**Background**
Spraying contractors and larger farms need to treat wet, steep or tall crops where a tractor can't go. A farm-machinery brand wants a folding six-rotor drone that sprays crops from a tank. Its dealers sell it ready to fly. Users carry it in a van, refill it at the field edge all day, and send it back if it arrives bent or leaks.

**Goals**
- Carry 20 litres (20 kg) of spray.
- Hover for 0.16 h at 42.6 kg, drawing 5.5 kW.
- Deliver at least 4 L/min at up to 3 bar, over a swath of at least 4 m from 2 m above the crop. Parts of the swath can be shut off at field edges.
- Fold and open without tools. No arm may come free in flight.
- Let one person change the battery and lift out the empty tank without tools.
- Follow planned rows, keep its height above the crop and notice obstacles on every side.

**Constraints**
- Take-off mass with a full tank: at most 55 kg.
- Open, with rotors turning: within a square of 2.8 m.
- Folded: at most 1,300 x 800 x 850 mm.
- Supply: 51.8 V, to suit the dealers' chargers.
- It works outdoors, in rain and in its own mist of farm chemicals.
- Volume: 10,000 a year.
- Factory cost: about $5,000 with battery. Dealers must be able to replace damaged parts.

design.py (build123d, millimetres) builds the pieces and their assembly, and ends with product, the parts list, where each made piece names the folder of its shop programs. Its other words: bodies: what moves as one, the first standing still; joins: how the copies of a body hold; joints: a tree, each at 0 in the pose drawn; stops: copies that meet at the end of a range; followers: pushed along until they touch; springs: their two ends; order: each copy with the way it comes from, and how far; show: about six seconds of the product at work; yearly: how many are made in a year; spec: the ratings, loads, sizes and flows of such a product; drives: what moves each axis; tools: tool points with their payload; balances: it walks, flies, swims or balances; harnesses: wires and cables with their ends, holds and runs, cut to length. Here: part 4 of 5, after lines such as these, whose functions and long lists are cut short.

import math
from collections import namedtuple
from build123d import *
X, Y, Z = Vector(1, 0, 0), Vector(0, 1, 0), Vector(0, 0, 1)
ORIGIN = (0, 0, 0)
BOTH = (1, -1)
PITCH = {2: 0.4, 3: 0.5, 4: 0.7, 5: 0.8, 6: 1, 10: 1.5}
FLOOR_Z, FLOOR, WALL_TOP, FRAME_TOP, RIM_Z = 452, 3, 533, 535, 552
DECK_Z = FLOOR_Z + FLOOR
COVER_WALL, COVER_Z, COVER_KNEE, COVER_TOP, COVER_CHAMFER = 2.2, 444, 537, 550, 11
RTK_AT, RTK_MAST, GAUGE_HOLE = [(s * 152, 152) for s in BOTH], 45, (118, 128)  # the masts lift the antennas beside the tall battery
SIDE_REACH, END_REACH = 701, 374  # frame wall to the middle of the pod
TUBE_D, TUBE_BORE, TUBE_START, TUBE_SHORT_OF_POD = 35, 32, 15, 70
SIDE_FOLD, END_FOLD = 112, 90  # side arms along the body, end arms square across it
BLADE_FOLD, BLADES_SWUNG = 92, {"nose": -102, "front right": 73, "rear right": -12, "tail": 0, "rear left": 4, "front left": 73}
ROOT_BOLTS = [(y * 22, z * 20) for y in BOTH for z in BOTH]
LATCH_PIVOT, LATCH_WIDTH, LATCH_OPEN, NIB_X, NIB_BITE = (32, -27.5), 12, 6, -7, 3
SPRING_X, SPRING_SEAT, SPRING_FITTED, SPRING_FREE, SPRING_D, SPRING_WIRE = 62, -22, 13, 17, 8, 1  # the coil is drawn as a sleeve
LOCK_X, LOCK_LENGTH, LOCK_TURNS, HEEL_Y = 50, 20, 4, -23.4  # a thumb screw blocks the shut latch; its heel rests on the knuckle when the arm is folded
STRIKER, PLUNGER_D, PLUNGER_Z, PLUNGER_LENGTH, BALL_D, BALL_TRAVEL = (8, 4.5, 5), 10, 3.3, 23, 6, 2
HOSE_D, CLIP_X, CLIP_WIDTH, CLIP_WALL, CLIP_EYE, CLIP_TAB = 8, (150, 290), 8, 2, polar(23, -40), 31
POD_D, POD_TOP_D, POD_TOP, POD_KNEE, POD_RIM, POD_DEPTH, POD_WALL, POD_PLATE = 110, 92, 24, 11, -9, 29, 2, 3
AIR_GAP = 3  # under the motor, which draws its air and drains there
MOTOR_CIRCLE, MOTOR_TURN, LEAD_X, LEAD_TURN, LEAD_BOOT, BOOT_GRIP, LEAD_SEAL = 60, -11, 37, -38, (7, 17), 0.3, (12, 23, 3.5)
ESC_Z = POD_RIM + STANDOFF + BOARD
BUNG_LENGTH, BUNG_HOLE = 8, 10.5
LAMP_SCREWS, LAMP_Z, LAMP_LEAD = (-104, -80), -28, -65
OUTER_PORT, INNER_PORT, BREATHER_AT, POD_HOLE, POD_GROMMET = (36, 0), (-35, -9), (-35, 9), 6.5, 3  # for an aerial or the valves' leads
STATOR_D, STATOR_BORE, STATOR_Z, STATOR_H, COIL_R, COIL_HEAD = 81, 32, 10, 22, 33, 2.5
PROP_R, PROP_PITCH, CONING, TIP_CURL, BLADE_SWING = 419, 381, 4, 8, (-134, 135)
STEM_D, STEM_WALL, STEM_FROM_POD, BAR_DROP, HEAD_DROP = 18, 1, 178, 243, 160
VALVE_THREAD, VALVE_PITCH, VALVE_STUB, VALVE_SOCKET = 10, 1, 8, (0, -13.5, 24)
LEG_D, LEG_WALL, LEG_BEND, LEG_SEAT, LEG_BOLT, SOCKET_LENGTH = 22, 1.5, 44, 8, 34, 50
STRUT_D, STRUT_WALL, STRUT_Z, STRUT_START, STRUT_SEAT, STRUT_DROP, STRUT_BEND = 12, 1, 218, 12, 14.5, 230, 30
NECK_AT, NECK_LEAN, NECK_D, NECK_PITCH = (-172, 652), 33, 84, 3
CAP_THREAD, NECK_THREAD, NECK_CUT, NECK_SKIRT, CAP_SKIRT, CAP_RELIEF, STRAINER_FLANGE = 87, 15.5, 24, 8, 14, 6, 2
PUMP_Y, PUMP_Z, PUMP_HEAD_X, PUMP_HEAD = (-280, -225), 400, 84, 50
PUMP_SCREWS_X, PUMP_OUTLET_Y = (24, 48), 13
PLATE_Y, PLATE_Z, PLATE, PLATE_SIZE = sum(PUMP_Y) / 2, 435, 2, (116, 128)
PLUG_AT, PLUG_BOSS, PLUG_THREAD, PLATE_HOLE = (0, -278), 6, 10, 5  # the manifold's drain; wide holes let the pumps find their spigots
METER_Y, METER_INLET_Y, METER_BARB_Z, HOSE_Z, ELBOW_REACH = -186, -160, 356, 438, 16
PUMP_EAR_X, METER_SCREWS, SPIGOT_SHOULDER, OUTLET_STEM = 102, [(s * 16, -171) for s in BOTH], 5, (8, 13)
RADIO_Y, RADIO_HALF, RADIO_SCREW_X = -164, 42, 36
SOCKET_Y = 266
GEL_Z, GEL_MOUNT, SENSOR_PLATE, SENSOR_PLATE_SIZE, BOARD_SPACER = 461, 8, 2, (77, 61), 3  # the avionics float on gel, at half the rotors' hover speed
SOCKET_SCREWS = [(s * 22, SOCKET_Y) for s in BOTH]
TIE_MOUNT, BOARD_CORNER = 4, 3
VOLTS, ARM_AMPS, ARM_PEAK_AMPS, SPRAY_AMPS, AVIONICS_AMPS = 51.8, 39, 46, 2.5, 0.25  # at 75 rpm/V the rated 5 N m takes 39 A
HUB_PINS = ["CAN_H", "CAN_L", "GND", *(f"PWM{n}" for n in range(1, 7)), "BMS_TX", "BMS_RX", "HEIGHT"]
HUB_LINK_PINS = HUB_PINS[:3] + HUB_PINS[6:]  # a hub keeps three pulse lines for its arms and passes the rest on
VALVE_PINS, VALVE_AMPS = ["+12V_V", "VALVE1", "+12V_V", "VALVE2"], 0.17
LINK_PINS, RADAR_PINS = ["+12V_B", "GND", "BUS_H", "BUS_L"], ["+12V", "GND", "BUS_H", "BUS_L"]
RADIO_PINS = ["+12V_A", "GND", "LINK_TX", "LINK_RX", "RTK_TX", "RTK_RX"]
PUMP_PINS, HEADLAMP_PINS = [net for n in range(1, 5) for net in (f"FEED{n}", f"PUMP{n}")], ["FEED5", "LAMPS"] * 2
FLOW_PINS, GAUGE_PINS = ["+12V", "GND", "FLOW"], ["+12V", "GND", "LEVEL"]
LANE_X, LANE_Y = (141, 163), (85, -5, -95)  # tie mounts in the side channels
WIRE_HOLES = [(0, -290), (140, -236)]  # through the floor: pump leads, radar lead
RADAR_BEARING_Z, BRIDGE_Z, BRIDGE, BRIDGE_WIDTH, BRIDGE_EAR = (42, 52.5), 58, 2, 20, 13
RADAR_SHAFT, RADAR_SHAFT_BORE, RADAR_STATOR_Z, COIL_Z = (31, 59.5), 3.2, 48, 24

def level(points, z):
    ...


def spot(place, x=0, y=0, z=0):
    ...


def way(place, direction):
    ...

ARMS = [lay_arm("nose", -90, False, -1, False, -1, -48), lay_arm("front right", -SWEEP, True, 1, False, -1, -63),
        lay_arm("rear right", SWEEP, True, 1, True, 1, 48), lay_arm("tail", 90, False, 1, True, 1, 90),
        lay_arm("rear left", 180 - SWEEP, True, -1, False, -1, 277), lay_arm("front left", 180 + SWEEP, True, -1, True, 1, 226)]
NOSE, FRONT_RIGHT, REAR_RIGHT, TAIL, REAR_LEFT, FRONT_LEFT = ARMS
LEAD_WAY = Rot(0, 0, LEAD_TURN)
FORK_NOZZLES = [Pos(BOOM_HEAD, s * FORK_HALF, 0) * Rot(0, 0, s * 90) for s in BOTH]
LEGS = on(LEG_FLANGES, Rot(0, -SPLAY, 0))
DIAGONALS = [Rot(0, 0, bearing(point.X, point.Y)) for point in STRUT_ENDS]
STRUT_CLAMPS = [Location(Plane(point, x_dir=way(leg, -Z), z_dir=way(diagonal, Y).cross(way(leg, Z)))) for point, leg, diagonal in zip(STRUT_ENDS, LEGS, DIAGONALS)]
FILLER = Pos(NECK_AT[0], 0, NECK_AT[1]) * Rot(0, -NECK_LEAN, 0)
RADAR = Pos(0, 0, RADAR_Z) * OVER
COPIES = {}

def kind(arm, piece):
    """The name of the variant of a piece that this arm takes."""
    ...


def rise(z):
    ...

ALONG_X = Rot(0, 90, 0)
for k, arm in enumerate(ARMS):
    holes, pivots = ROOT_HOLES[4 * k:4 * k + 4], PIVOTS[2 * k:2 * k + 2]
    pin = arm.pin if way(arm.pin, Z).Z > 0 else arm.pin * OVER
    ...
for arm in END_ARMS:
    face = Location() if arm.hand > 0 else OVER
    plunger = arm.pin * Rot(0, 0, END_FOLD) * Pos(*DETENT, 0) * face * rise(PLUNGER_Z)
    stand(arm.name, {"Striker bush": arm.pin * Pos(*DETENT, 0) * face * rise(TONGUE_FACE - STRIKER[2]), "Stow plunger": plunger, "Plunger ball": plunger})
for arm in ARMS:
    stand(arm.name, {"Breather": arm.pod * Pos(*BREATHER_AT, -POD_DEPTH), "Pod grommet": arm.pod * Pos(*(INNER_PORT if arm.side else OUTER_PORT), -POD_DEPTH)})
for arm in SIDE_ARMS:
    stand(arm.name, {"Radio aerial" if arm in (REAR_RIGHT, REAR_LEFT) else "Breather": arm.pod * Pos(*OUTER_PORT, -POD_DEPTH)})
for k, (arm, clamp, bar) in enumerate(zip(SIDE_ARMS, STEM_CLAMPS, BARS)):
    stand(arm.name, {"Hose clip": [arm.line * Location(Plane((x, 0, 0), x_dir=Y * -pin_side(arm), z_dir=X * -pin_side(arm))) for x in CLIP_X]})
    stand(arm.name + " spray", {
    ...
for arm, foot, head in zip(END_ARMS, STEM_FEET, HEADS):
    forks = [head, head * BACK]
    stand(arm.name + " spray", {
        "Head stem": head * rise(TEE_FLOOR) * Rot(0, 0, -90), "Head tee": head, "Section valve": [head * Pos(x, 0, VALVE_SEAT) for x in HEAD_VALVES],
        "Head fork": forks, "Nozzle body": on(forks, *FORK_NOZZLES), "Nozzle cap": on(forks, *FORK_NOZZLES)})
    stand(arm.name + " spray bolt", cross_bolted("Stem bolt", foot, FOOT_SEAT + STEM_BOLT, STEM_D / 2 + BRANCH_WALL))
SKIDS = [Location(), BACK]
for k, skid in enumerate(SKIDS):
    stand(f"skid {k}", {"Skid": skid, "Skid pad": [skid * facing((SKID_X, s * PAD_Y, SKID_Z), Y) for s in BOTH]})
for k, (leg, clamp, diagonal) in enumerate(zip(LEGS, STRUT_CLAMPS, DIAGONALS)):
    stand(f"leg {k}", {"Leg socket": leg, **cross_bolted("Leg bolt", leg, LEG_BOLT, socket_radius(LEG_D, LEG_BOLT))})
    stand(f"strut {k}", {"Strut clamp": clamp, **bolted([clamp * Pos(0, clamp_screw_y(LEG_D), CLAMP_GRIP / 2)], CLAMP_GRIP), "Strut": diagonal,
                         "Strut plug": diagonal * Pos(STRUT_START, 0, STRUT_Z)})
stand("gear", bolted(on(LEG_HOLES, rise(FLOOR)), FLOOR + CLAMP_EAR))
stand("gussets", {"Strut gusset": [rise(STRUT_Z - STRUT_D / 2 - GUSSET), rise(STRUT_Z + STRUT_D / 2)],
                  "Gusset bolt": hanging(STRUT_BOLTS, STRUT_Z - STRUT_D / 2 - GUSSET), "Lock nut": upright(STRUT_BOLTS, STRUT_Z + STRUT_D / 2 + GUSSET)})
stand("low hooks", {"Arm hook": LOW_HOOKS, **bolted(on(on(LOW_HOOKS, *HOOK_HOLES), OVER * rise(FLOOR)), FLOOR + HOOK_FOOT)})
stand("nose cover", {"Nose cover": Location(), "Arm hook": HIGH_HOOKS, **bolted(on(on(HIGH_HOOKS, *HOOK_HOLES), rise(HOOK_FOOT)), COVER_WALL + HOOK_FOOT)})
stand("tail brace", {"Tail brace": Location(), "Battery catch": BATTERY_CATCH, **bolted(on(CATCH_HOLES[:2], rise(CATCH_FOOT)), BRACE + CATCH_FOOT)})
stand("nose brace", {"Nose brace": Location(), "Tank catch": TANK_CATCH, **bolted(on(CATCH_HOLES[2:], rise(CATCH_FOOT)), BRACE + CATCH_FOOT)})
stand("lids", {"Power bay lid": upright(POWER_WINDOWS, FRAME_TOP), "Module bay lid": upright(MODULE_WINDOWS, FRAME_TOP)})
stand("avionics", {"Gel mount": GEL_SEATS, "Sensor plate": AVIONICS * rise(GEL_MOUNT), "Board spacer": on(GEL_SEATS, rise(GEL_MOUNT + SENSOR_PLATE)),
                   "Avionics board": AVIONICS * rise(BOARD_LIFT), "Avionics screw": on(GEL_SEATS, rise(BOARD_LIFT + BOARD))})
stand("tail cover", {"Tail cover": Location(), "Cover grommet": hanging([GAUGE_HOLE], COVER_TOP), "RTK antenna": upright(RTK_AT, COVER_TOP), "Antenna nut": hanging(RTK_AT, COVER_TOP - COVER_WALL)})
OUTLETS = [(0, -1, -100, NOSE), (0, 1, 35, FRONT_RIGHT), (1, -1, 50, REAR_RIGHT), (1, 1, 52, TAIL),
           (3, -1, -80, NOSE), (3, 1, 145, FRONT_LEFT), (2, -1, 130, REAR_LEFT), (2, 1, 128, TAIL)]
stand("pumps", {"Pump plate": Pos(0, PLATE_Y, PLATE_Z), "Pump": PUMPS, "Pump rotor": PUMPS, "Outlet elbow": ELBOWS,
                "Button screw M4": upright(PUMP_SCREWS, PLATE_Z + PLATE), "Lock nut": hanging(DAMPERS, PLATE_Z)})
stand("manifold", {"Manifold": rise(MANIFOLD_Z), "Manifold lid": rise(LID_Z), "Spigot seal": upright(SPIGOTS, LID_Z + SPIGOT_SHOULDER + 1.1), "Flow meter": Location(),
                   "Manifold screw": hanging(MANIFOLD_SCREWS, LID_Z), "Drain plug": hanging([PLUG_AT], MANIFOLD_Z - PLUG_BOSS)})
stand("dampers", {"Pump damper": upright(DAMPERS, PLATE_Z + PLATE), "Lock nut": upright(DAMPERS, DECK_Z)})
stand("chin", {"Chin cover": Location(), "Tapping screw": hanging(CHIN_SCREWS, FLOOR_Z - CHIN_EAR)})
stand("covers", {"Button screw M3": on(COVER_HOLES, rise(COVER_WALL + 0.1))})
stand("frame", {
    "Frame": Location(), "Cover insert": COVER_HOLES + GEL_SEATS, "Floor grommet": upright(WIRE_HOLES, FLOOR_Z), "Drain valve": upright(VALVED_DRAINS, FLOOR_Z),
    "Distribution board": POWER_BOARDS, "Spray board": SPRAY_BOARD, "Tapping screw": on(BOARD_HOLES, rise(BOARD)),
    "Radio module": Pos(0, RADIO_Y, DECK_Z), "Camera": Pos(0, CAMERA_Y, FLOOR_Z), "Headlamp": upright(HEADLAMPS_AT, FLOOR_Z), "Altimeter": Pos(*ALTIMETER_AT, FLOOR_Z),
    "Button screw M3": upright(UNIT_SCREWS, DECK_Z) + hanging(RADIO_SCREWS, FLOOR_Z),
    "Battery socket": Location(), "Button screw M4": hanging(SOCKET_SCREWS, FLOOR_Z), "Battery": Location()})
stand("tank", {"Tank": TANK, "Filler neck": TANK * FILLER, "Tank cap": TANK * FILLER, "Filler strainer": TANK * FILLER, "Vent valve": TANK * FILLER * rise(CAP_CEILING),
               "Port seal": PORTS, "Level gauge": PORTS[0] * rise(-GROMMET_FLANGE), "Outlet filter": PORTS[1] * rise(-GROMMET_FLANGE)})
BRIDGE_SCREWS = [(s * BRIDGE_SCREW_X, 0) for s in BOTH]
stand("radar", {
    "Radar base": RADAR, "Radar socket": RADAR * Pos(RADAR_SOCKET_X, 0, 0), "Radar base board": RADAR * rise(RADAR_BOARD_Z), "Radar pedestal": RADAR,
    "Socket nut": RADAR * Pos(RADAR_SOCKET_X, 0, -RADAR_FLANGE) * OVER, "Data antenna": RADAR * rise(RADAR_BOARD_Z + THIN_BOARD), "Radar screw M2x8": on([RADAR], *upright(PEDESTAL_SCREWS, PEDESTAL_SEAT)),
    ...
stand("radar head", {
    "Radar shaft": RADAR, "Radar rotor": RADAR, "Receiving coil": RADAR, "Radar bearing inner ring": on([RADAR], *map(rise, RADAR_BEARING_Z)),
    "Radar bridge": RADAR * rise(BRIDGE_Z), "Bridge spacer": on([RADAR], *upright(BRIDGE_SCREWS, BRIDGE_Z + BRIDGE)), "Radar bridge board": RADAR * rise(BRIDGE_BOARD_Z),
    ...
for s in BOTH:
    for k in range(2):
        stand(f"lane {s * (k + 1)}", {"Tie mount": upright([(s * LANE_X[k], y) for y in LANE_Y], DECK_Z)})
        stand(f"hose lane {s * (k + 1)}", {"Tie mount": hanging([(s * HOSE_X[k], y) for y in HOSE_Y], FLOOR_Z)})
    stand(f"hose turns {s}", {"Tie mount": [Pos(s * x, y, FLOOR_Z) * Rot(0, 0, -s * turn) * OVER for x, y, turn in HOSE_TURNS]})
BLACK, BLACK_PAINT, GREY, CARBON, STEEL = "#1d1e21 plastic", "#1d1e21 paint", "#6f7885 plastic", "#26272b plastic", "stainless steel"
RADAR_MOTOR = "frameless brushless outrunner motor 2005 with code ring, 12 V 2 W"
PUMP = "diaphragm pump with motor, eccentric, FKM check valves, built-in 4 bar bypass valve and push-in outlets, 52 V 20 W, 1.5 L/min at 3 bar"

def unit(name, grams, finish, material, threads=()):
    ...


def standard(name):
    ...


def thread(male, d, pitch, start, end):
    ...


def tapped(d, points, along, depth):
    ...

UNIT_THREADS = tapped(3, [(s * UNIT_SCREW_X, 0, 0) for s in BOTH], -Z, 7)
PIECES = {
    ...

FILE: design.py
    "Pump": unit(PUMP, 210, BLACK, "PP", tapped(4, [(x, 0, PLATE_Z - PUMP_Z) for x in PUMP_SCREWS_X], -Z, 9) + tapped(3, [(PUMP_EAR_X, 0, -PUMP_HEAD / 2)], Z, 7)),
    "Pump rotor": unit(PUMP, 70, STEEL, STEEL),
    "Outlet elbow": unit("push-in stem elbow for 8 mm hose", 4, "grey plastic", "acetal (POM)"),
    "Pump damper": unit("vibration mount 15 x 15, M4 x 10 studs at both ends", 7, "black rubber", "rubber EPDM", [thread(True, 4, PITCH[4], (0, 0, z), (0, 0, z + 10)) for z in (-10, 15)]),
    "Spigot seal": {"bought": "ORING 12x1.5", "material": "rubber FKM"},
    "Manifold screw": standard("ISO7380 M3x10, locking patch"),
    "Flow meter": unit("electromagnetic flow meter 0.25 to 20 L/min, 12 V 0.5 W", 95, BLACK, "PP", tapped(3, level(METER_SCREWS, PUMP_Z - PUMP_HEAD / 2), Z, 7)),
    "Drain plug": unit("screw plug M10 with FKM face seal", 1.2, BLACK, "PP", [thread(True, PLUG_THREAD, PITCH[PLUG_THREAD], ORIGIN, (0, 0, -8))]),
    "Outlet filter": unit("tank outlet with 50 mesh filter and self-closing coupling", 22, "#b9a9a2 plastic", "PP"),
    "Filler strainer": unit("filler strainer basket 83 x 68 with sealing flange", 16, BLACK, "TPE"),
    "Vent valve": unit("umbrella check valve 12 mm, lets air in at 2 mbar", 0.2, "black rubber", "rubber FKM"),
    "Level gauge": unit("capacitive level sensor 335 mm, push-in, 12 V 0.1 W", 45, "#a9adb5 plastic", "PP"),
    "Port seal": unit("top-hat tank seal for a 16 mm stem in a 20 mm hole", 2, "black rubber", "rubber FKM"),
    "Battery": unit("battery pack 14S LiPo 51.8 V 22 Ah 1140 Wh with BMS protection, thermistor, fuse and power switch", 7800, "#2c2e33 plastic", "PC"),
    "Battery socket": unit("blade battery connector 60 V 300 A with two data pins, flange and leads", 130, BLACK, "PBT-GF30 V0", tapped(4, level(SOCKET_SCREWS, DECK_Z), Z, 8)),
    "Radio module": unit("sealed radio link and dual RTK receiver module 12 V 6 W", 85, "aluminium", "aluminium", tapped(3, [(s * RADIO_SCREW_X, 0, 0) for s in BOTH], Z, 7)),
    "Camera": unit("sealed FPV camera 5 V 1.5 W", 55, BLACK, "PC", UNIT_THREADS),
    "Headlamp": unit("sealed LED spot lamp 52 V 3 W", 24, BLACK_PAINT, "aluminium", UNIT_THREADS),
    "Altimeter": unit("sealed 79 GHz radar altimeter, 0.3 to 30 m, serial, 9 to 60 V 1.5 W", 40, BLACK, "PBT-GF30", UNIT_THREADS),
    "Gel mount": unit("silicone gel mount 8 x 8, 0.4 N/mm, M3 stud and M3 thread", 1.5, "grey rubber", "silicone", [thread(True, 3, PITCH[3], ORIGIN, (0, 0, -4)), *tapped(3, [(0, 0, GEL_MOUNT)], -Z, 4.5)]),
    "Board spacer": unit("nylon spacer 6 x 3.2 x 3", 0.07, "white plastic", "PA6"),
    "Avionics screw": standard("ISO7380 M3x10, locking patch"),
    "RTK antenna": unit("RTK helix antenna on a 45 mm mast with M12 stud and coax lead", 34, GREY, "ASA", [thread(True, 12, 1, ORIGIN, (0, 0, -10))]),
    "Antenna nut": unit("nylon panel nut M12 x 1", 1, BLACK, "PA6", [thread(False, 12, 1, ORIGIN, (0, 0, 4))]),
    "Floor grommet": unit("rubber grommet 6 x 14 x 3", 1, "black rubber", "rubber EPDM"),
    "Drain valve": unit("snap-in one-way drain valve for a 7 mm hole", 0.4, "black rubber", "rubber EPDM"),
    "Wall grommet": unit("rubber grommet 10.5 x 25 x 4", 4, "black rubber", "rubber EPDM"),
    "Cover grommet": unit("rubber grommet 4 x 12.5 x 2", 0.8, "black rubber", "rubber EPDM"),
    "Tie mount": unit("self-adhesive cable tie mount 14 x 14", 0.4, BLACK, "PA6"),
    "Radar socket": unit("M8 4-pin rear-mounting board socket with O-ring, 4 A", 5, "nickel", "brass", [thread(True, 8, 1, (0, 0, -1), (0, 0, -13))]),
    "Socket nut": unit("panel nut M8 x 1", 0.8, "nickel", "brass", [thread(False, 8, 1, ORIGIN, (0, 0, 2.5))]),
    "Data antenna": unit("rod antenna pin 0.8 x 23", 0.1, "brass", "brass"),
    "Sending coil": unit("wireless power sending coil in ferrite pot 20 x 5, 12 V 5 W", 6, "copper", "ferrite"),
    "Receiving coil": unit("wireless power receiving coil in ferrite pot 20 x 5 with hub, 5 W", 7, "copper", "ferrite"),
    "Radar stator": unit(RADAR_MOTOR, 8, "copper", "steel"),
    "Radar rotor": unit(RADAR_MOTOR, 12, "steel", "steel", tapped(2, level(BRIDGE_SCREWS, BRIDGE_Z), -Z, 2.6)),
    "Radar encoder": unit("reflective optical encoder head 3.3 V", 0.2, BLACK, "PC"),
    "Radar bearing outer ring": unit("stainless ball bearing SMR85 5 x 8 x 2.5", 0.3, STEEL, STEEL),
    "Radar bearing inner ring": unit("stainless ball bearing SMR85 5 x 8 x 2.5", 0.2, STEEL, STEEL),
    "Bridge spacer": unit("nylon spacer 4 x 2.2 x 4", 0.05, "white plastic", "PA6"),
    "Lead bush": unit("nylon sleeve 3.5 x 2.7 x 3", 0.02, "white plastic", "PA6"),
    "Radar seal": {"bought": "ORING 61x1.5"},
    "Pod seal": {"bought": "ORING 104x1.5"},
    "Lamp seal": {"bought": "ORING 8x1.5"},
}
PIECES["Filler neck"]["threads"] = [thread(True, CAP_THREAD, NECK_PITCH, ORIGIN, (0, 0, -NECK_THREAD))]
PIECES["Tank cap"]["threads"] = [thread(False, CAP_THREAD, NECK_PITCH, (0, 0, STRAINER_FLANGE - CAP_RELIEF), (0, 0, -CAP_SKIRT))]


# ---------------------------------------------------------------- bodies, joins and joints

def named(owner, *names):
    """The copies of these pieces in a sub-assembly; all of its copies if no piece is named."""
    return [f"{name}-{k}" for name in names or COPIES for k, (whose, _) in enumerate(COPIES[name], 1) if whose == owner]


def one(owner, name):
    return named(owner, name)[0]


def place_of(copy):
    name, _, number = copy.rpartition("-")
    return COPIES[name][int(number) - 1][1]


def join(these, those, how):
    """Joins copies in pairs, or each of them to a single one."""
    JOINS.extend([a, b, how] for a, b in zip(these, those * len(these) if len(those) == 1 else those))


def hinge(name, parent, place, **more):
    JOINT_LIST.append({"name": name, "type": "hinge", "on": parent, "moves": name, "at": spot(place), "axis": way(place, Z), **more})


def stowed_rotor(arm, away):
    """The rotor's angle at which its folded blades point so far beside their arm."""
    hand = math.copysign(1, way(arm.pin, Z).Z)
    swung = BLADES_SWUNG[arm.name]
    return (90 + hand * swung - arm.angle + 180) % 360 - 180 + hand * (away - swung)


def released(arm):
    """The lock screw backed off, the latch open, and both blades laid together, clear of all that the arm swings past."""
    return {f"{arm.name} lock": 360 * LOCK_TURNS, f"{arm.name} latch": LATCH_OPEN, f"{arm.name} rotor": stowed_rotor(arm, BLADES_SWUNG[arm.name]),
            f"{arm.name} blade 1": BLADE_FOLD, f"{arm.name} blade 2": -BLADE_FOLD}


BODIES, JOINS, JOINT_LIST, STOPS, SPRINGS, FOLLOWERS, DRIVES = {"frame": ["Frame-1"]}, [], [], [], [], [], []
FOLDED_FIRST = {REAR_RIGHT.name: FRONT_RIGHT, REAR_LEFT.name: FRONT_LEFT}
HOOK_OF = dict(zip((a.name for a in (FRONT_RIGHT, FRONT_LEFT, REAR_RIGHT, REAR_LEFT)), named("low hooks", "Arm hook") + named("nose cover", "Arm hook")))
for arm in ARMS:
    own, spray = arm.name, arm.name + " spray"
    fold, latch, lock, detent, rotor = (f"{own} {name}" for name in ("fold", "latch", "lock", "detent", "rotor"))
    tube, knuckle_copy, mount = (named(own, kind(arm, piece)) for piece in ("tube", "knuckle", "mount"))
    blades, bushes = named(own, kind(arm, "blade")), named(own, "Blade bush")
    fixed = named(own, kind(arm, "root"), "Root backing", "Root screw", "Wall grommet", "Hinge pin", "Hinge nut", "Stow plunger")
    BODIES[latch], BODIES[lock], ball = named(own, "Latch"), named(own, "Lock screw"), named(own, "Plunger ball")
    BODIES[rotor] = named(own, "Motor bell", "Motor rotor", "Motor shaft", "Bearing inner ring", "Preload spring", "Circlip", "Hub plate", "Friction washer", "Wave washer", "Blade screw")
    BODIES[fold] = [copy for copy in named(own) + named(spray) + named(spray + " bolt") if copy not in fixed + blades + bushes + ball + BODIES[latch] + BODIES[lock] + BODIES[rotor]]

    join(knuckle_copy + mount, tube, "glue")
    join(named(own, "Hinge bush", "Latch pin", "Striker bush"), knuckle_copy, "press")
    join(named(own, "Tube bung", "Hose clip"), tube, "press")
    join(bushes, blades, "press")
    for seal, seat in (("Pod seal", kind(arm, "cover")), ("Lead seal", "Motor stator"), ("Lamp seal", kind(arm, "mount"))):
        join(named(own, seal), named(own, seat), "press")
    join(named(own, "Bearing outer ring"), named(own, "Motor base"), "press")
    join(named(own, "Motor stator"), named(own, "Motor base"), "glue")
    join(named(own, "Motor bell"), named(own, "Motor shaft"), "press")
    join(named(own, "Motor rotor"), named(own, "Motor bell"), "glue")
    join(named(own, "Thermal pad"), mount, "glue")
    join(named(own, "Radio aerial", "Breather", "Pod grommet"), named(own, kind(arm, "cover")), "snap")
    booms, tee, stem = named(spray, "Outer boom", "Inner boom", "Head fork"), named(spray, "Bar tee", "Head tee"), named(spray, "Bar stem", "Head stem")
    join(stem, tee, "glue")
    join(booms, tee, "weld")  # spin welds
    seats = booms if arm.side else [fork for fork in booms for _ in FORK_NOZZLES]
    join(named(spray, "Nozzle body"), seats, "press")  # its nut presses an olive onto the boom
    join(named(spray, "Nozzle cap"), named(spray, "Nozzle body"), "snap")
    join(named(spray, "Stem clamp"), tube, "clamp")

    travel = SIDE_FOLD if arm.side else END_FOLD
    latch_axis = arm.joint * Pos(*LATCH_PIVOT, 0)
    before = FOLDED_FIRST.get(own)
    cleared = {**released(before), f"{before.name} fold": SIDE_FOLD, "nose rotor": -NOSE.angle} if before else {}
    holder = [HOOK_OF[own], tube[0]] if before else [one(own, "Latch"), fixed[0]]  # a rear arm folds uphill
    hinge(fold, "frame", arm.pin, range=[0, travel], after={**cleared, **released(arm)}, holds_by=holder)  # open, an arm is latched; stowed, it lies in its hook or detent
    hinge(latch, fold, latch_axis, range=[0, LATCH_OPEN], after={lock: 360 * LOCK_TURNS})
    hinge(lock, latch, place_of(BODIES[lock][0]), type="screw", pitch=PITCH[4], range=[0, 360 * LOCK_TURNS])
    if ball:
        BODIES[detent] = ball
        hinge(detent, "frame", place_of(ball[0]), type="slide", range=[0, BALL_TRAVEL])
        FOLLOWERS.append({"joint": detent, "between": ball + knuckle_copy + named(own, "Striker bush"), "toward": -1})
        STOPS += [{"joint": detent, "at": at, "between": ball + named(own, "Stow plunger")} for at in (0, BALL_TRAVEL)]
    hinge(rotor, fold, arm.motor * rise(STATOR_Z))
    for number, (copy, washer) in enumerate(zip(blades, named(own, "Friction washer")), 1):
        BODIES[f"{own} blade {number}"] = [copy, bushes[number - 1]]
        hinge(f"{own} blade {number}", rotor, place_of(copy), range=sorted(arm.sense * end for end in BLADE_SWING), holds_by=[washer, copy])  # pressed by the wave washer; in flight its own spin holds the blade out
    STOPS += [{"joint": fold, "at": 0, "between": [one(own, "Stop screw"), fixed[0]]},
              {"joint": fold, "at": travel, "between": [tube[0], HOOK_OF[own]] if arm.side else [knuckle_copy[0], fixed[0]]},
              {"joint": lock, "at": 0, "between": BODIES[lock] + knuckle_copy},
              {"joint": latch, "at": 0, "between": [one(own, "Latch"), fixed[0]]},
              {"joint": latch, "at": LATCH_OPEN, "between": [one(own, "Latch"), knuckle_copy[0]]}]
    SPRINGS.append({"copy": one(own, "Latch spring"), "from": [fold, spot(arm.joint, SPRING_X, SPRING_SEAT)], "to": [latch, spot(arm.joint, SPRING_X, SPRING_SEAT - SPRING_FITTED)]})
    DRIVES.append({"joint": rotor, "by": named(own, "Motor stator", "Motor rotor"), "rated": 5, "peak": 7, "speed": 3900 * 6})

for number, (pump, rotor) in enumerate(zip(named("pumps", "Pump"), named("pumps", "Pump rotor")), 1):
    BODIES[f"pump {number}"] = [rotor]
    hinge(f"pump {number}", "frame", place_of(pump) * Pos(40, 0, 0) * ALONG_X)
    DRIVES.append({"joint": f"pump {number}", "by": [pump, rotor], "rated": 0.05, "peak": 0.15, "speed": 3000 * 6})  # ratings
BODIES["radar"] = named("radar head")
hinge("radar", "frame", RADAR * rise(RADAR_STATOR_Z))
DRIVES.append({"joint": "radar", "by": ["Radar stator-1", "Radar rotor-1"], "rated": 0.02, "peak": 0.04, "speed": 900 * 6})  # ratings

LANES = list(dict.fromkeys(owner for owner, _ in COPIES["Tie mount"]))
join([copy for arm in ARMS for copy in named(arm.name, "Root backing")] + ["Nose brace-1", "Tail brace-1"] + [copy for lane in LANES for copy in named(lane)], ["Frame-1"], "glue")
join(named("frame", "Cover insert"), ["Frame-1"], "press")  # knurled, and pressed in hot
for k in range(len(SKIDS)):
    join(named(f"skid {k}", "Skid pad"), named(f"skid {k}", "Skid"), "press")  # stretched on
for k in range(len(LEGS)):
    join(named(f"strut {k}", "Strut clamp"), named(f"skid {k // 2}", "Skid"), "clamp")
    join(named(f"strut {k}", "Strut"), named(f"strut {k}", "Strut clamp"), "glue")
    join(named(f"strut {k}", "Strut plug"), named(f"strut {k}", "Strut"), "glue")
join(["Manifold lid-1", "Filler neck-1"], ["Manifold-1", "Tank-1"], "weld")  # a hot-plate weld and a spin weld
join(named("pumps", "Outlet elbow"), [f"Pump-{outlet[0] + 1}" for outlet in OUTLETS], "press")  # pushed in by hand: the outlet's collet and O-ring hold the stem
join(named("tank", "Port seal"), ["Tank-1"], "press")
join(["Level gauge-1", "Outlet filter-1"], named("tank", "Port seal"), "snap")
join(["Vent valve-1"], ["Tank cap-1"], "snap")
join(named("frame", "Drain valve", "Floor grommet") + [one(arm.name, "Wall grommet") for arm in ARMS], ["Frame-1"], "snap")
join(["Cover grommet-1"], ["Tail cover-1"], "snap")
join(named("lids"), ["Nose brace-1", "Tail brace-1", "Nose brace-1", "Nose brace-1"], "snap")
join(["Tank-1"], ["Frame-1"], "rests")
join(["Battery-1", "Tank-1"], ["Battery catch-1", "Tank catch-1"], "snap")  # a thumb frees each; battery and tank lift out between flights, but have no joint
join(["Radar socket-1", "Data antenna-1"], ["Radar base board-1"], "solder")
join(["Data antenna-2"], ["Radar bridge board-1"], "solder")
join(["Radar pedestal-1", "Sending coil-1", "Radar motor plate-1"], ["Radar housing-1"], "glue")
join(["Radar stator-1", "Radar encoder-1", *named("radar", "Lead bush")], ["Radar motor plate-1"], "glue")
join(named("radar", "Radar bearing outer ring"), ["Radar motor plate-1"], "press")
join(["Radar rotor-1"], ["Radar shaft-1"], "press")

join(["Receiving coil-1"], ["Radar shaft-1"], "glue")  # it cures under a weight, which preloads the sliding inner rings


# ---------------------------------------------------------------- order of assembly

def put(owner, name, side=Z, travel=25, only=slice(None)):
    """Steps that bring in a piece's copies, each from that side of its own axes; copies that come the same way share a step."""
    steps = {}
    for copy in named(owner, name)[only]:
        direction = way(place_of(copy), side)
        steps.setdefault(tuple(round(v, 3) for v in direction), {"put": [], "from": direction, "travel": travel})["put"].append(copy)
    return list(steps.values())


def together(copies, side=Z, travel=25):
    return [{"put": list(copies), "from": way(place_of(copies[0]), side), "travel": travel}]


def group(name, steps, direction, travel):
    return [{"group": name, "steps": steps}, {"put": ["@" + name], "from": direction, "travel": travel}]


def bolts(owner):
    return put(owner, "Bolt") + put(owner, "Lock nut", travel=60)


def spray_steps(own):
    steps = put(own, "Bar tee") + put(own, "Head tee") + put(own, "Outer boom") + put(own, "Inner boom") + put(own, "Head fork", X) + put(own, "Section valve")
    for pair in zip(named(own, "Nozzle body"), named(own, "Nozzle cap")):
        steps += together(pair, X)
    return steps + put(own, "Bar stem", travel=30) + put(own, "Head stem", travel=30)


def motor_steps(arm):
    own, up = arm.name, way(arm.motor, Z)
    lower, upper = zip(named(own, "Bearing outer ring"), named(own, "Bearing inner ring"))
    bell = put(own, "Motor bell") + put(own, "Motor rotor", -Z) + put(own, "Motor shaft", travel=55) + put(own, "Preload spring", -Z, 40)
    return (put(own, "Motor base") + together(lower, -Z) + together(upper) + put(own, "Motor stator", travel=40) + group(own + " bell", bell, up, 45)
            + put(own, "Circlip", -Z, 10) + put(own, "Lead seal", -Z) + put(own, kind(arm, "mount"), way(arm.pod.inverse(), -up)) + put(own, "Motor screw", travel=55)
            + put(own, "Lamp seal", -Z) + put(own, "Arm lamp", -Z) + put(own, "Button screw M3")
            + put(own, "Thermal pad", -Z, 45) + put(own, "Speed controller board", travel=45) + put(own, "Controller standoff", travel=35))


def arm_steps(arm):
    """The arm is built, soldered and closed on the bench; its leads are bolted on in the body."""
    own, spray, inner, outer = arm.name, arm.name + " spray", slice(-2), slice(-2, None)
    cover = put(own, kind(arm, "cover")) + put(own, "Pod seal") + put(own, "Breather", -Z) + put(own, "Pod grommet", -Z) + put(own, "Radio aerial", -Z)
    clips = [{"put": [clip], "from": way(arm.line, X), "travel": SIDE_REACH - x} for clip, x in zip(named(own, "Hose clip"), CLIP_X)]
    steps = (put(own, kind(arm, "knuckle")) + put(own, "Hinge bush", travel=12) + put(own, "Striker bush") + put(own, "Stop screw", -Z) + put(own, kind(arm, "tube"), X, 80)
             + put(own, "Key screw", only=inner) + put(own, "Blade rest") + put(own, "Tube bung") + clips + put(spray, "Stem clamp", X, 130) + bolts(spray)
             + group(own + " motor", motor_steps(arm), way(arm.pod, X), 50) + put(own, "Key screw", only=outer)
             + group(own + " pod cover", cover, way(arm.pod, -Z), 30) + put(own, "Pod screw"))
    plunger = [] if arm.side else together(named(own, "Stow plunger", "Plunger ball"))
    return (group(own + " arm", steps, way(arm.pin, X), 40) + put(own, "Hinge pin", travel=80) + put(own, "Hinge nut", travel=14) + plunger
            + put(own, "Latch spring") + put(own, "Latch", -Y) + put(own, "Latch pin", travel=30) + put(own, "Lock screw")
            + group(spray, spray_steps(spray), way(place_of(named(spray, "Bar tee", "Head tee")[0]), -Z), 35)
            + put(spray + " bolt", "Stem bolt", travel=40) + put(spray + " bolt", "Lock nut"))


def propeller_steps(arm):
    own, low, high = arm.name, slice(0, 2), slice(2, 4)
    steps = put(own, "Hub plate", only=slice(0, 1)) + put(own, "Friction washer", only=low)
    for blade, bush in zip(named(own, kind(arm, "blade")), named(own, "Blade bush")):
        steps += group(f"bushed {blade}", together([blade]) + together([bush]), way(arm.motor, Z), 25)
    return steps + put(own, "Friction washer", only=high) + put(own, "Hub plate", only=slice(1, 2)) + put(own, "Wave washer") + put(own, "Blade screw", travel=35)


def skid_steps(k):
    own = f"skid {k}"
    steps = put(own, "Skid") + [{"put": named(own, "Skid pad"), "along": one(own, "Skid")}]
    for leg in (2 * k, 2 * k + 1):
        steps += put(f"strut {leg}", "Strut clamp", -X, 260) + put(f"leg {leg}", "Leg socket", travel=50) + put(f"leg {leg}", "Leg bolt", travel=40) + put(f"leg {leg}", "Lock nut")
        steps += bolts(f"strut {leg}") + group(f"strut {leg}", put(f"strut {leg}", "Strut") + put(f"strut {leg}", "Strut plug", -X), way(STRUT_CLAMPS[leg], -Z), 25)
    return group(own, steps, -Z, 40)


def radar_steps():
    own, head, down = "radar", "radar head", -Z
    first, second = zip(named(own, "Radar bearing outer ring"), named(head, "Radar bearing inner ring"))
    motor = (put(own, "Radar motor plate") + together(first, -Z) + together(second) + put(own, "Lead bush", -Z) + put(own, "Radar encoder") + put(own, "Radar stator")
             + group("radar rotor", put(head, "Radar rotor") + put(head, "Radar shaft", -Z), down, 35) + put(head, "Receiving coil", -Z))
    board = put(own, "Radar base board") + put(own, "Radar socket", -Z) + put(own, "Data antenna")  # the leads are soldered from its back before the base shuts it in
    steps = (put(own, "Radar pedestal") + put(own, "Radar housing") + put(own, "Sending coil") + group("radar motor", motor, down, 25)
             + group("base board", board, Z, 30) + put(own, "Radar base", -Z) + put(own, "Radar screw M2x8") + put(own, "Socket nut")
             + put(head, "Radar bridge") + put(head, "Bridge spacer")
             + group("bridge board", put(head, "Radar bridge board") + put(head, "Data antenna"), down, 35) + put(head, "Radar screw M2x10")
             + put(head, "Radar panel") + put(head, "Radar screw M2x4") + put(head, "Radar antenna board") + put(head, "Radar processor board") + put(head, "Radar screw M2x5")
             + put(own, "Radar seal", travel=95) + put(own, "Radar cover", travel=95) + put(own, "Radar screw M2x5"))
    return group(own, steps, down, 30) + put(own, "Strut screw")


def pump_steps():
    """Each pump is set on its own spigot before the plate ties them together."""
    own = "pumps"
    steps = [step for name in ("Manifold", "Manifold lid", "Drain plug", "Spigot seal", "Flow meter") for step in put("manifold", name)]
    for pair in zip(named(own, "Pump"), named(own, "Pump rotor")):
        steps += together(pair)
    plate = put(own, "Pump plate") + put("dampers", "Pump damper") + put(own, "Lock nut")
    steps += put("manifold", "Manifold screw") + group("pump plate", plate, Z, 30) + put(own, "Button screw M4") + put(own, "Outlet elbow")
    return group(own, steps, -Z, 40) + put("dampers", "Lock nut")


ORDER = put("frame", "Frame") + put("frame", "Cover insert") + put("frame", "Floor grommet", -Z) + put("frame", "Drain valve", -Z)
ORDER += [step for lane in LANES for step in put(lane, "Tie mount", travel=100)]
for arm in ARMS:
    ORDER += put(arm.name, "Wall grommet", -Z, 12) + [{"put": named(arm.name, "Root backing"), "path": [way(arm.wall, X) * -3, Z * 100]}] + put(arm.name, kind(arm, "root"), X)
    ORDER += [{"put": [screw], "path": [way(arm.wall, X) * 17, way(arm.wall, Y) * 2 * y]} for screw, (y, _) in zip(named(arm.name, "Root screw"), ROOT_BOLTS)]
ORDER += put("low hooks", "Arm hook") + bolts("low hooks") + skid_steps(0) + skid_steps(1) + put("gear", "Bolt")
ORDER += [step for nut in named("gear", "Lock nut") for step in together([nut], travel=60)]
ORDER += put("gussets", "Strut gusset", -Z, only=slice(1)) + put("gussets", "Gusset bolt", travel=30) + put("gussets", "Strut gusset", only=slice(1, 2)) + put("gussets", "Lock nut")
ORDER += put("frame", "Radio module", travel=100) + put("frame", "Camera", -Z) + put("frame", "Headlamp", -Z) + put("frame", "Altimeter", -Z) + put("frame", "Button screw M3")
ORDER += put("frame", "Battery socket", travel=110) + put("frame", "Button screw M4") + pump_steps()
ORDER += [step for board in ("Distribution board", "Spray board") for step in put("frame", board, travel=90)] + put("frame", "Tapping screw")
ORDER += [step for name in ("Gel mount", "Sensor plate", "Board spacer", "Avionics board", "Avionics screw") for step in put("avionics", name, travel=90)]
ORDER += [step for arm in ARMS for step in arm_steps(arm)] + radar_steps()
for own, brace, catch in (("nose brace", "Nose brace", "Tank catch"), ("tail brace", "Tail brace", "Battery catch")):
    ORDER += group(own, put(own, brace) + put(own, catch) + bolts(own), Z, 40)
ORDER += put("lids", "Power bay lid") + put("lids", "Module bay lid")
ORDER += [{"put": named("chin", "Chin cover"), "path": [Z * -112, Y * -250]}] + put("chin", "Tapping screw")
ORDER += group("tail cover", put("tail cover", "Tail cover") + put("tail cover", "RTK antenna") + put("tail cover", "Antenna nut")
               + put("tail cover", "Cover grommet", -Z), Z, 120)
ORDER += group("nose cover", put("nose cover", "Nose cover") + put("nose cover", "Arm hook") + bolts("nose cover"), Z, 120) + put("covers", "Button screw M3")
ORDER += group("tank", put("tank", "Tank") + put("tank", "Filler neck") + put("tank", "Port seal", -Z) + put("tank", "Outlet filter", -Z) + put("tank", "Level gauge", -Z, 345)
               + put("tank", "Filler strainer", travel=75) + group("cap", put("tank", "Tank cap") + put("tank", "Vent valve", -Z, 30), way(FILLER, Z), 25), Z, 340)
ORDER += put("frame", "Battery", travel=180) + [step for arm in ARMS for step in propeller_steps(arm)]


# ---------------------------------------------------------------- wiring and hoses
# 51.8 V, 138 A hovering, 237 A at rated torque, 279 A peak: battery, with its own switch and fuse, to the two distribution boards.
#   39 A (46 A peak), fused at 60 A, to each speed controller: three phases to its motor, 12 V to its lamp,
#     and 12 V, 0.17 A, fused at 0.5 A, through a low-side switch to each section valve of its arm.
#     Commands come over the screened rotor CAN bus at 250 kbit/s, and over a pulse line for each controller if that fails.
#   0.25 A, fused at 2 A, to the avionics board, whose own converter feeds the radio module and the camera; the same at the tail to the altimeter.
#   2.5 A, fused at 5 A, to the spray board: four pumps of 0.4 A and the headlamps, each behind its own fuse and a low-side switch.
# 12 V B: spray board to avionics, a second supply through a diode.
# 12 V, 0.7 A: spray board to flow meter, level gauge and radar. The radar's head takes its power through two coils.
# There is no stop button: the pilot's radio and the battery's switch stop the drives.

HARNESSES, FREE = [], None
FREE_LENGTHS = {
    "nose arm": [155, 160, 200, 52, 32], "nose phases": [72], "nose lamp": [95], "front right arm": [150, 150, 150, 52, 32], "front right phases": [75],
    "front right lamp": [95], "rear right arm": [225, 215, 225, 52, 32, 150, 180, 95, 95, 160], "rear right phases": [75], "rear right lamp": [95],
    "tail arm": [73, 79, 60, 52, 32], "tail phases": [72], "tail lamp": [95], "rear left arm": [220, 205, 235, 52, 32, 150, 180, 95, 95, 160], "rear left phases": [75],
    "rear left lamp": [95], "front left arm": [140, 140, 150, 52, 32], "front left phases": [75], "front left lamp": [95], "front battery leads": [325, 93, 93, 265, 285],
    "rear battery leads": [92, 92], "rotor bus link": [400, 95, 95, 230], "rotor bus": [150], "flight supply": [65], "tail sensors": [90, 36, 55, 50], "spray supply": [75],
    "spray link": [140], "radio link": [150], "camera": [220], "RTK antenna-1 lead": [440], "RTK antenna-2 lead": [440], "pumps": [65, 70, 31, 100, 33, 80, 80, 33],
    "headlamps": [45, 130], "level gauge": [185, 515], "radar": [110, 120, 90, 85, 130, 100], "sending coil": [20], "scan motor": [50], "scan encoder": [50],
    "receiving coil": [33], "radar processor": [26], "radar antenna": [28], "nose hose right": [325, 205], "front right hose": [316, 141, 131, 91, 107],
    "rear right hose": [165, 111, 230, 280, 141, 131, 91, 107], "tail hose right": [135, 111, 320, 310, 205], "nose hose left": [355, 205],
    "front left hose": [316, 141, 131, 91, 107], "rear left hose": [165, 111, 230, 280, 141, 131, 91, 107], "tail hose left": [135, 111, 320, 340, 205], "suction hose": [220],
    **{f"{arm.name} valves": [38, 125, 90, 90] if arm.side else [95, 55, 55, 55] for arm in ARMS},
}
COLOURS = ("red", "black", "white", "blue", "yellow", "green", "orange", "grey", "brown", "violet", "pink", "turquoise")
COAX_D, RADAR_CABLE_D, COMMAND_CABLE_D = 1.8, 3.6, 2.8
WIRED = "Strut screw-1"  # the body is wired once all arms and the radar are on


def harness(name, ends, runs, holds=None, after=WIRED, **conductors):
    """Each FREE in the runs takes the next of the harness's free lengths."""
    lengths = iter(FREE_LENGTHS.get(name, ()))
    for run in runs:
        via = run["via"] if isinstance(run, dict) else run
        via[:] = [next(lengths, 0) if item is FREE else item for item in via]
    HARNESSES.append({"name": name, "after": after, "ends": ends, "holds": holds or {}, "runs": runs, **conductors})


def port(board, ref, **more):
    return {"board": board, "ref": ref, **more}


def end(copy, by, point, out, row=None, **more):
    """An end on a copy, given in the piece's own axes."""
    place = place_of(copy)
    return {"on": copy, "by": by, "at": spot(place, *point), "out": way(place, out), **({"row": way(place, row)} if row else {}), **more}


def tie(copy, point, along):
    return {"tie": copy, "at": point, "along": along}


def mounts(owner, d, prefix="m"):
    """Ties for a bundle of diameter d on a row of mounts."""
    return {f"{prefix}{k}": tie(copy, spot(place_of(copy), z=TIE_MOUNT + d / 2), way(place_of(copy), Y)) for k, copy in enumerate(named(owner), 1)}


def wires(nets, a, b, size, amps, first=1):
    """Pin to pin, from pin `first` of end a."""
    return [[net, f"{a}.{first + k}", f"{b}.{k + 1}", f"{size} {COLOURS[k]}", amps] for k, net in enumerate(nets)]


def supply(plus, a, b, size, amps):
    """a, b: the pins of plus and minus at each end."""
    return [[net, here, there, f"{size} silicone {colour}", amps] for net, here, there, colour in zip((plus, "GND"), a, b, COLOURS)]


def terminal(board, ref, size):
    """A right-angle lug, bolted to a terminal of a distribution board."""
    return port(board, ref, by=f"ring M{size}", out=Z, after=WIRED)


def coax(a, b):
    return {"kind": "coax RG178", "d": COAX_D, "from": a, "to": b, "amps": 0.05}


def twisted(*via):
    return {"via": list(via), "cover": "twisted"}


def led(place, *points):
    return [spot(place, *point) for point in points]


def sided(s, *points):
    return [Vector(s * x, y, z) for x, y, z in points]


def service_coil(arm, start, stop, turns):
    """Slack for the fold, wound loosely along the inside of the arm."""
    count = round(4 * turns)
    return [spot(arm.joint, start + (stop - start) * k / count, *polar(9.5, 90 * k)) for k in range(count + 1)]


def wire_arm(arm):
    own, s = arm.name, math.copysign(1, spot(arm.pod).X)
    rear = spot(arm.pod).Y > 0
    hub, controller, number = f"Distribution board-{1 + rear}", one(own, "Speed controller board"), (s < 0) if arm.side else 2
    ends = {"plus": terminal(hub, f"J{2 + number}", 4), "minus": terminal(hub, f"J{13 + number}", 4),
            "hub": port(hub, f"J{5 + number}", keyed="labelled", fitted_in_place=True, after=WIRED),
            "pads": port(controller, "J1", out=way(arm.pod, Vector(-1, 0, -1).normalized())), "command": port(controller, "J3", fitted_in_place=True)}
    holds = {"wall": {"by": one(own, "Wall grommet"), "at": spot(arm.wall, -1.5), "along": way(arm.wall, X), "after": one(own, "Hinge pin")},
             "bung": {"by": one(own, "Tube bung"), "at": spot(arm.pod, -TUBE_SHORT_OF_POD - BUNG_LENGTH / 2), "along": way(arm.pod, X)}}
    slack = [668, *service_coil(arm, 95, 560, 3.5)] if arm.side else [336, *service_coil(arm, -43, 192, 2.5)]
    runs = [["plus", FREE, "wall"], ["minus", FREE, "wall"], ["hub", FREE, "wall"], {"via": ["wall", *slack, "bung"], "cover": "braid"},
            ["bung", FREE, *led(arm.pod, (-46, 0, -2.5)), "pads"], ["bung", FREE, "command"]]
    pulse = f"PWM{number + 1}>PWM"
    cables = [{"kind": "3x0.08 screened twisted flex cable", "d": COMMAND_CABLE_D, "from": "hub", "to": "command", "cores": cores(("CAN_H", "CAN_L", "GND>SCREEN", pulse), 0.05)}]
    for aerial in named(own, "Radio aerial"):
        ends |= {"aerial": end(aerial, "U.FL", (0, 0, POD_WALL + 2.5), Z, exit=way(arm.pod, Y)),
                 "radio": end("Radio module-1", "SMA", (s * RADIO_HALF, -8, 11), X * s, fitted_in_place=True, keyed="labelled", after=WIRED)}
        holds |= {name: hold | {"after": WIRED} for name, hold in mounts(f"lane {s:.0f}", COAX_D).items()}
        runs += [["aerial", FREE, *led(arm.pod, (24, 20, -20), (0, 25, -17), (-30, 22, -15), (-48, 10, -3)), "bung"],
                 ["wall", FREE, *sided(s, (135, 205, 500), (125, 188, 495), (LANE_X[0], 130, 468)), "m1", FREE, "m2", FREE, "m3", FREE, *sided(s, (140, -152, 466), (105, -177, 470)), "radio"]]
        cables.append(coax("aerial", "radio"))
    harness(f"{own} arm", ends, runs, holds, f"@{own} motor", cables=cables,
            wires=supply(f"ARM{number + 1}>VBAT", ("plus.1", "minus.1"), ("pads.1", "pads.2"), "AWG10", ARM_AMPS))
    harness(f"{own} phases", {"pads": port(controller, "J2"), "motor": end(one(own, "Motor stator"), "lead", (LEAD_X, 0, -AIR_GAP), -Z, Y, pitch=5.5)},
            [["motor", FREE, spot(arm.pod * LEAD_WAY, LEAD_X + 5, 0, ESC_Z - 3), spot(arm.pod, 37, -13, -11.5), "pads"]], after=one(own, "Controller standoff"),
            wires=wires("UVW", "pads", "motor", "AWG12 silicone", round(ARM_AMPS * math.sqrt(2 / 3))))  # each phase conducts for two thirds of a turn
    harness(f"{own} lamp", {"plug": port(controller, "J4"), "lamp": end(one(own, "Arm lamp"), "lead", (LAMP_LEAD, 0, LAMP_Z), Z, Y, pitch=1.2)},
            [["lamp", FREE, *led(arm.pod, (-63, 7, -9), (-54, 10.5, -3), (-44, 17, -11), (-33, 28, -12)), "plug"]], after=one(own, "Controller standoff"),
            wires=wires(("+12V", "RED", "GREEN"), "plug", "lamp", "AWG26 PTFE", 0.08))


def wire_valves(arm):
    """From the controller through the pod's cover and down the stem."""
    own, spray = arm.name, arm.name + " spray"
    grommet, stem, tee = one(own, "Pod grommet"), named(spray, "Bar stem", "Head stem")[0], place_of(named(spray, "Bar tee", "Head tee")[0])
    ends, leads = {"plug": port(one(own, "Speed controller board"), "J5", fitted_in_place=True)}, []
    for k, valve in enumerate(named(spray, "Section valve")):
        ends[f"valve{k}"] = end(valve, "M5 3", VALVE_SOCKET, Z, keyed="labelled", after=WIRED)
        leads += wires(VALVE_PINS[2 * k:2 * k + 2], "plug", f"valve{k}", "AWG26 PTFE", VALVE_AMPS, 2 * k + 1)
    holds = {"cover": {"by": grommet, "at": spot(place_of(grommet), z=1.5), "along": way(arm.pod, Z), "after": f"@{own} pod cover"},
             "stem": tie(stem, spot(tee, 0, -(STEM_D + POD_GROMMET) / 2, 150), way(tee, Z)) | {"after": WIRED} if arm.side else {"at": spot(tee, 0, -24, 115), "along": way(tee, Z)}}
    if arm.side:
        holds["tube"] = tie(one(own, "Side arm tube"), spot(arm.pod, -135, *polar((TUBE_D + POD_GROMMET) / 2, -125)), way(arm.pod, X)) | {"after": WIRED}
    past_lamp = [*led(arm.pod, (-55, -17, -42), (-100, -19, -23)), "tube", FREE] if arm.side else []
    outside = [["cover", FREE, *past_lamp, "stem"], *(["stem", FREE, name] for name in list(ends)[1:])]
    harness(f"{own} valves", ends, [["plug", FREE, spot(arm.pod, -28, -21, -13), "cover"], *({"via": via, "cover": "sleeve"} for via in outside)], holds,
            one(own, "Controller standoff"), wires=leads)


def wire_body():
    front, rear, spray, avionics, radio = "Distribution board-1", "Distribution board-2", "Spray board-1", "Avionics board-1", "Radio module-1"
    socket = "Battery socket-1"
    leads = supply("VBAT", ("socket.1", "socket.2"), ("plus.1", "minus.1"), "AWG4", 3 * ARM_AMPS + SPRAY_AMPS)
    lugs = {board: {"plus": terminal(board, "J1", 6), "minus": terminal(board, "J12", 6)} for board in (front, rear)}
    harness("front battery leads", {"socket": end(socket, "lead", (30, SOCKET_Y + 20, DECK_Z + 13), X, Z, pitch=10), **lugs[front]},
            [["socket", FREE, *sided(1, (85, 286, 497), (118, 257, 509), (122, 190, 509), (LANE_X[1], 135, 476)), "m1", FREE, "m2", FREE, "m3"],
             ["m3", FREE, (160, -148, 482), (105, -180, 512), (45, -205, 518), "plus"], ["m3", FREE, (156, -145, 490), (100, -168, 516), (20, -185, 518), "minus"]],
            mounts("lane 2", 14.4), wires=leads)
    harness("rear battery leads", {"socket": end(socket, "lead", (0, SOCKET_Y + 18, DECK_Z + 25), Z, -X, pitch=20), **lugs[rear]},
            [["socket", FREE, (s * 10, 306, 512), lug] for s, lug in zip(BOTH, lugs[rear])], wires=leads)
    harness("rotor bus link", {"front": port(front, "J8"), "rear": port(rear, "J9")},
            [twisted("rear", FREE, *sided(-1, (20, 352, 492), (80, 290, 492), (112, 261, 492), (115, 188, 492), (LANE_X[1], 125, 465)), "m1", FREE, "m2", FREE, "m3", FREE, *sided(-1, (150, -150, 470), (70, -188, 494)), "front")],
            mounts("lane -2", 3.6), wires=wires([here if here == there else f"{here}>{there}" for here, there in zip(HUB_LINK_PINS, HUB_PINS)], "front", "rear", "AWG26 PTFE", 0.05))
    harness("rotor bus", {"hub": port(front, "J9"), "avionics": port(avionics, "J2")}, [twisted("hub", FREE, (-45, -263, 504), "avionics")], wires=wires(HUB_PINS, "hub", "avionics", "AWG28 PTFE", 0.05))
    harness("flight supply", {"outlet": port(front, "J11"), "inlet": port(avionics, "J4")}, [twisted("outlet", FREE, (-60, -261, 500), "inlet")],
            wires=wires(("VFLIGHT", "GND"), "outlet", "inlet", "AWG24 PTFE", AVIONICS_AMPS))
    ends = {"hub": port(rear, "J8"), "outlet": port(rear, "J11"), "pack": end(socket, "lead", (-30, SOCKET_Y + 20, DECK_Z + 18), -X, Y, pitch=1.5),
            "altimeter": end("Altimeter-1", "JST PH 3", ORIGIN, Z, Y)}
    signals = [("BMS_TX", "hub.4", "pack.1"), ("BMS_RX", "hub.5", "pack.2"), ("HEIGHT", "hub.6", "altimeter.3")]  # they pass the rear hub on its spare pulse lines
    harness("tail sensors", ends, [[name, FREE, "fork"] for name in ends], {"fork": {"at": (-76, 300, 486), "along": -X}},
            wires=wires(("VFLIGHT", "GND"), "outlet", "altimeter", "AWG26 PTFE", 0.03)
            + [[f"{line}>{net}", here, there, f"AWG26 PTFE {colour}", 0.01] for line, (net, here, there), colour in zip(HUB_LINK_PINS[3:], signals, COLOURS[2:])])
    harness("spray supply", {"outlet": port(front, "J10"), "inlet": port(spray, "J1")}, [["outlet", FREE, (58, -259, 508), "inlet"]],
            wires=supply("VAUX", ("outlet.2", "outlet.1"), ("inlet.2", "inlet.1"), "AWG20", SPRAY_AMPS))
    harness("spray link", {"spray": port(spray, "J6"), "avionics": port(avionics, "J1")}, [twisted("spray", FREE, (15, -318, 492), "avionics")],
            wires=wires(LINK_PINS, "spray", "avionics", "AWG26 PTFE", 0.75))
    harness("radio link", {"avionics": port(avionics, "J3"), "radio": end(radio, "JST GH 6", (-38.5, 0, 22), Z, Y)},
            [twisted("avionics", FREE, (-74, -255, 498), (-72, -192, 494), "radio")], wires=wires(RADIO_PINS, "avionics", "radio", "AWG26 PTFE", 0.5))
    harness("camera", {"camera": end("Camera-1", "lead", ORIGIN, Z), "radio": end(radio, "JST GH 4", (38.5, 0, 22), Z, Y, fitted_in_place=True)},
            [twisted("camera", FREE, (15, -330, 474), (24, -261, 491), (26, -188, 491), "radio")], wires=wires(("+5V", "GND", "D+", "D-"), "radio", "camera", "AWG28 PTFE", 0.3))
    for s, antenna in zip(BOTH, named("tail cover", "RTK antenna")):
        harness(f"{antenna} lead", {"antenna": end(antenna, "lead", (0, 0, -10), -Z), "radio": end(radio, "SMA", (s * RADIO_HALF, 8, 11), X * s, keyed="labelled")},
                [["antenna", FREE, *sided(s, (*RTK_AT[0], 522), (154, 120, 490), (156, 20, 460), (156, -110, 460), (130, -150, 470)), "radio"]], after="@tail cover", cables=[coax("antenna", "radio")])

    ends = {"pumps": port(spray, "J2", fitted_in_place=True), "flow": port(spray, "J3", fitted_in_place=True), "meter": end("Flow meter-1", "lead", (0, METER_Y - 11.5, 410), -Y, X, pitch=1.2)}
    leads = wires(FLOW_PINS, "flow", "meter", "AWG26 PTFE", 0.05)
    for k, pump in enumerate(named("pumps", "Pump")):
        ends[f"pump{k}"] = end(pump, "lead", (14, 0, 0), -X, Y, pitch=3)
        leads += wires(PUMP_PINS[2 * k:2 * k + 2], "pumps", f"pump{k}", "AWG24 silicone", 0.4, 2 * k + 1)
    holds = {"floor": {"by": "Floor grommet-1", "at": (*WIRE_HOLES[0], FLOOR_Z + 2), "along": Z}, "fork": {"at": (0, WIRE_HOLES[0][1] + 2, 424), "along": Z}}
    harness("pumps", ends, [["pumps", FREE, "floor"], ["flow", FREE, "floor"], ["floor", FREE, "fork"], *(["fork", FREE, name] for name in list(ends)[2:])], holds, wires=leads)

    ends, leads = {"plug": port(spray, "J5")}, []
    for k, lamp in enumerate(named("frame", "Headlamp")):
        ends[f"lamp{k}"] = end(lamp, "JST PH 2", ORIGIN, Z, X)
        leads += wires(HEADLAMP_PINS[:2], "plug", f"lamp{k}", "AWG26 PTFE", 0.06, 2 * k + 1)
    harness("headlamps", ends, [["plug", FREE, "lamp0"], ["plug", FREE, (0, -338, 462), "lamp1"]], wires=leads)

    harness("level gauge", {"gauge": end("Level gauge-1", "M8 3", (0, -12, -8), -Y), "plug": port(spray, "J4", fitted_in_place=True)},
            [["gauge", FREE, (112, 105, 630), "cover", FREE, (*GAUGE_HOLE, 525), (135, 115, 505), (150, 60, 480), (150, -120, 480), (122, -188, 490), (118, -261, 491), "plug"]],
            {"cover": {"by": "Cover grommet-1", "at": (*GAUGE_HOLE, COVER_TOP - 1.5), "along": Z}}, "@tail cover",
            cables=[{"kind": "3x0.14 cable", "d": 3.6, "from": "plug", "to": "gauge", "cores": cores(GAUGE_PINS, 0.01)}])

    beside = (LEG_D + RADAR_CABLE_D) / 2
    holds = {f"strut{r}": tie("Strut-1", spot(DIAGONALS[0], r, 0, STRUT_Z + (STRUT_D + RADAR_CABLE_D) / 2), way(DIAGONALS[0], X)) for r in (110, 225)}
    holds |= {f"leg{z}": tie("Skid-1", spot(LEGS[0], -beside, 0, -z), way(LEGS[0], Z)) for z in (180, 100)}
    holds["floor"] = {"by": "Floor grommet-2", "at": (*WIRE_HOLES[1], FLOOR_Z + 2), "along": Z}
    harness("radar", {"radar": end("Radar socket-1", "M8 4", (0, 0, -13), -Z, exit=X), "plug": port(spray, "J7", fitted_in_place=True)},
            [["radar", *(item for name in holds for item in (FREE, name)), FREE, (118, -261, 497), "plug"]], holds,
            cables=[{"kind": "4x0.14 cable", "d": RADAR_CABLE_D, "from": "plug", "to": "radar", "cores": cores(RADAR_PINS, 0.65)}])


def cores(nets, amps):
    return [[net, str(k + 1), str(k + 1), COLOURS[k], amps] for k, net in enumerate(nets)]
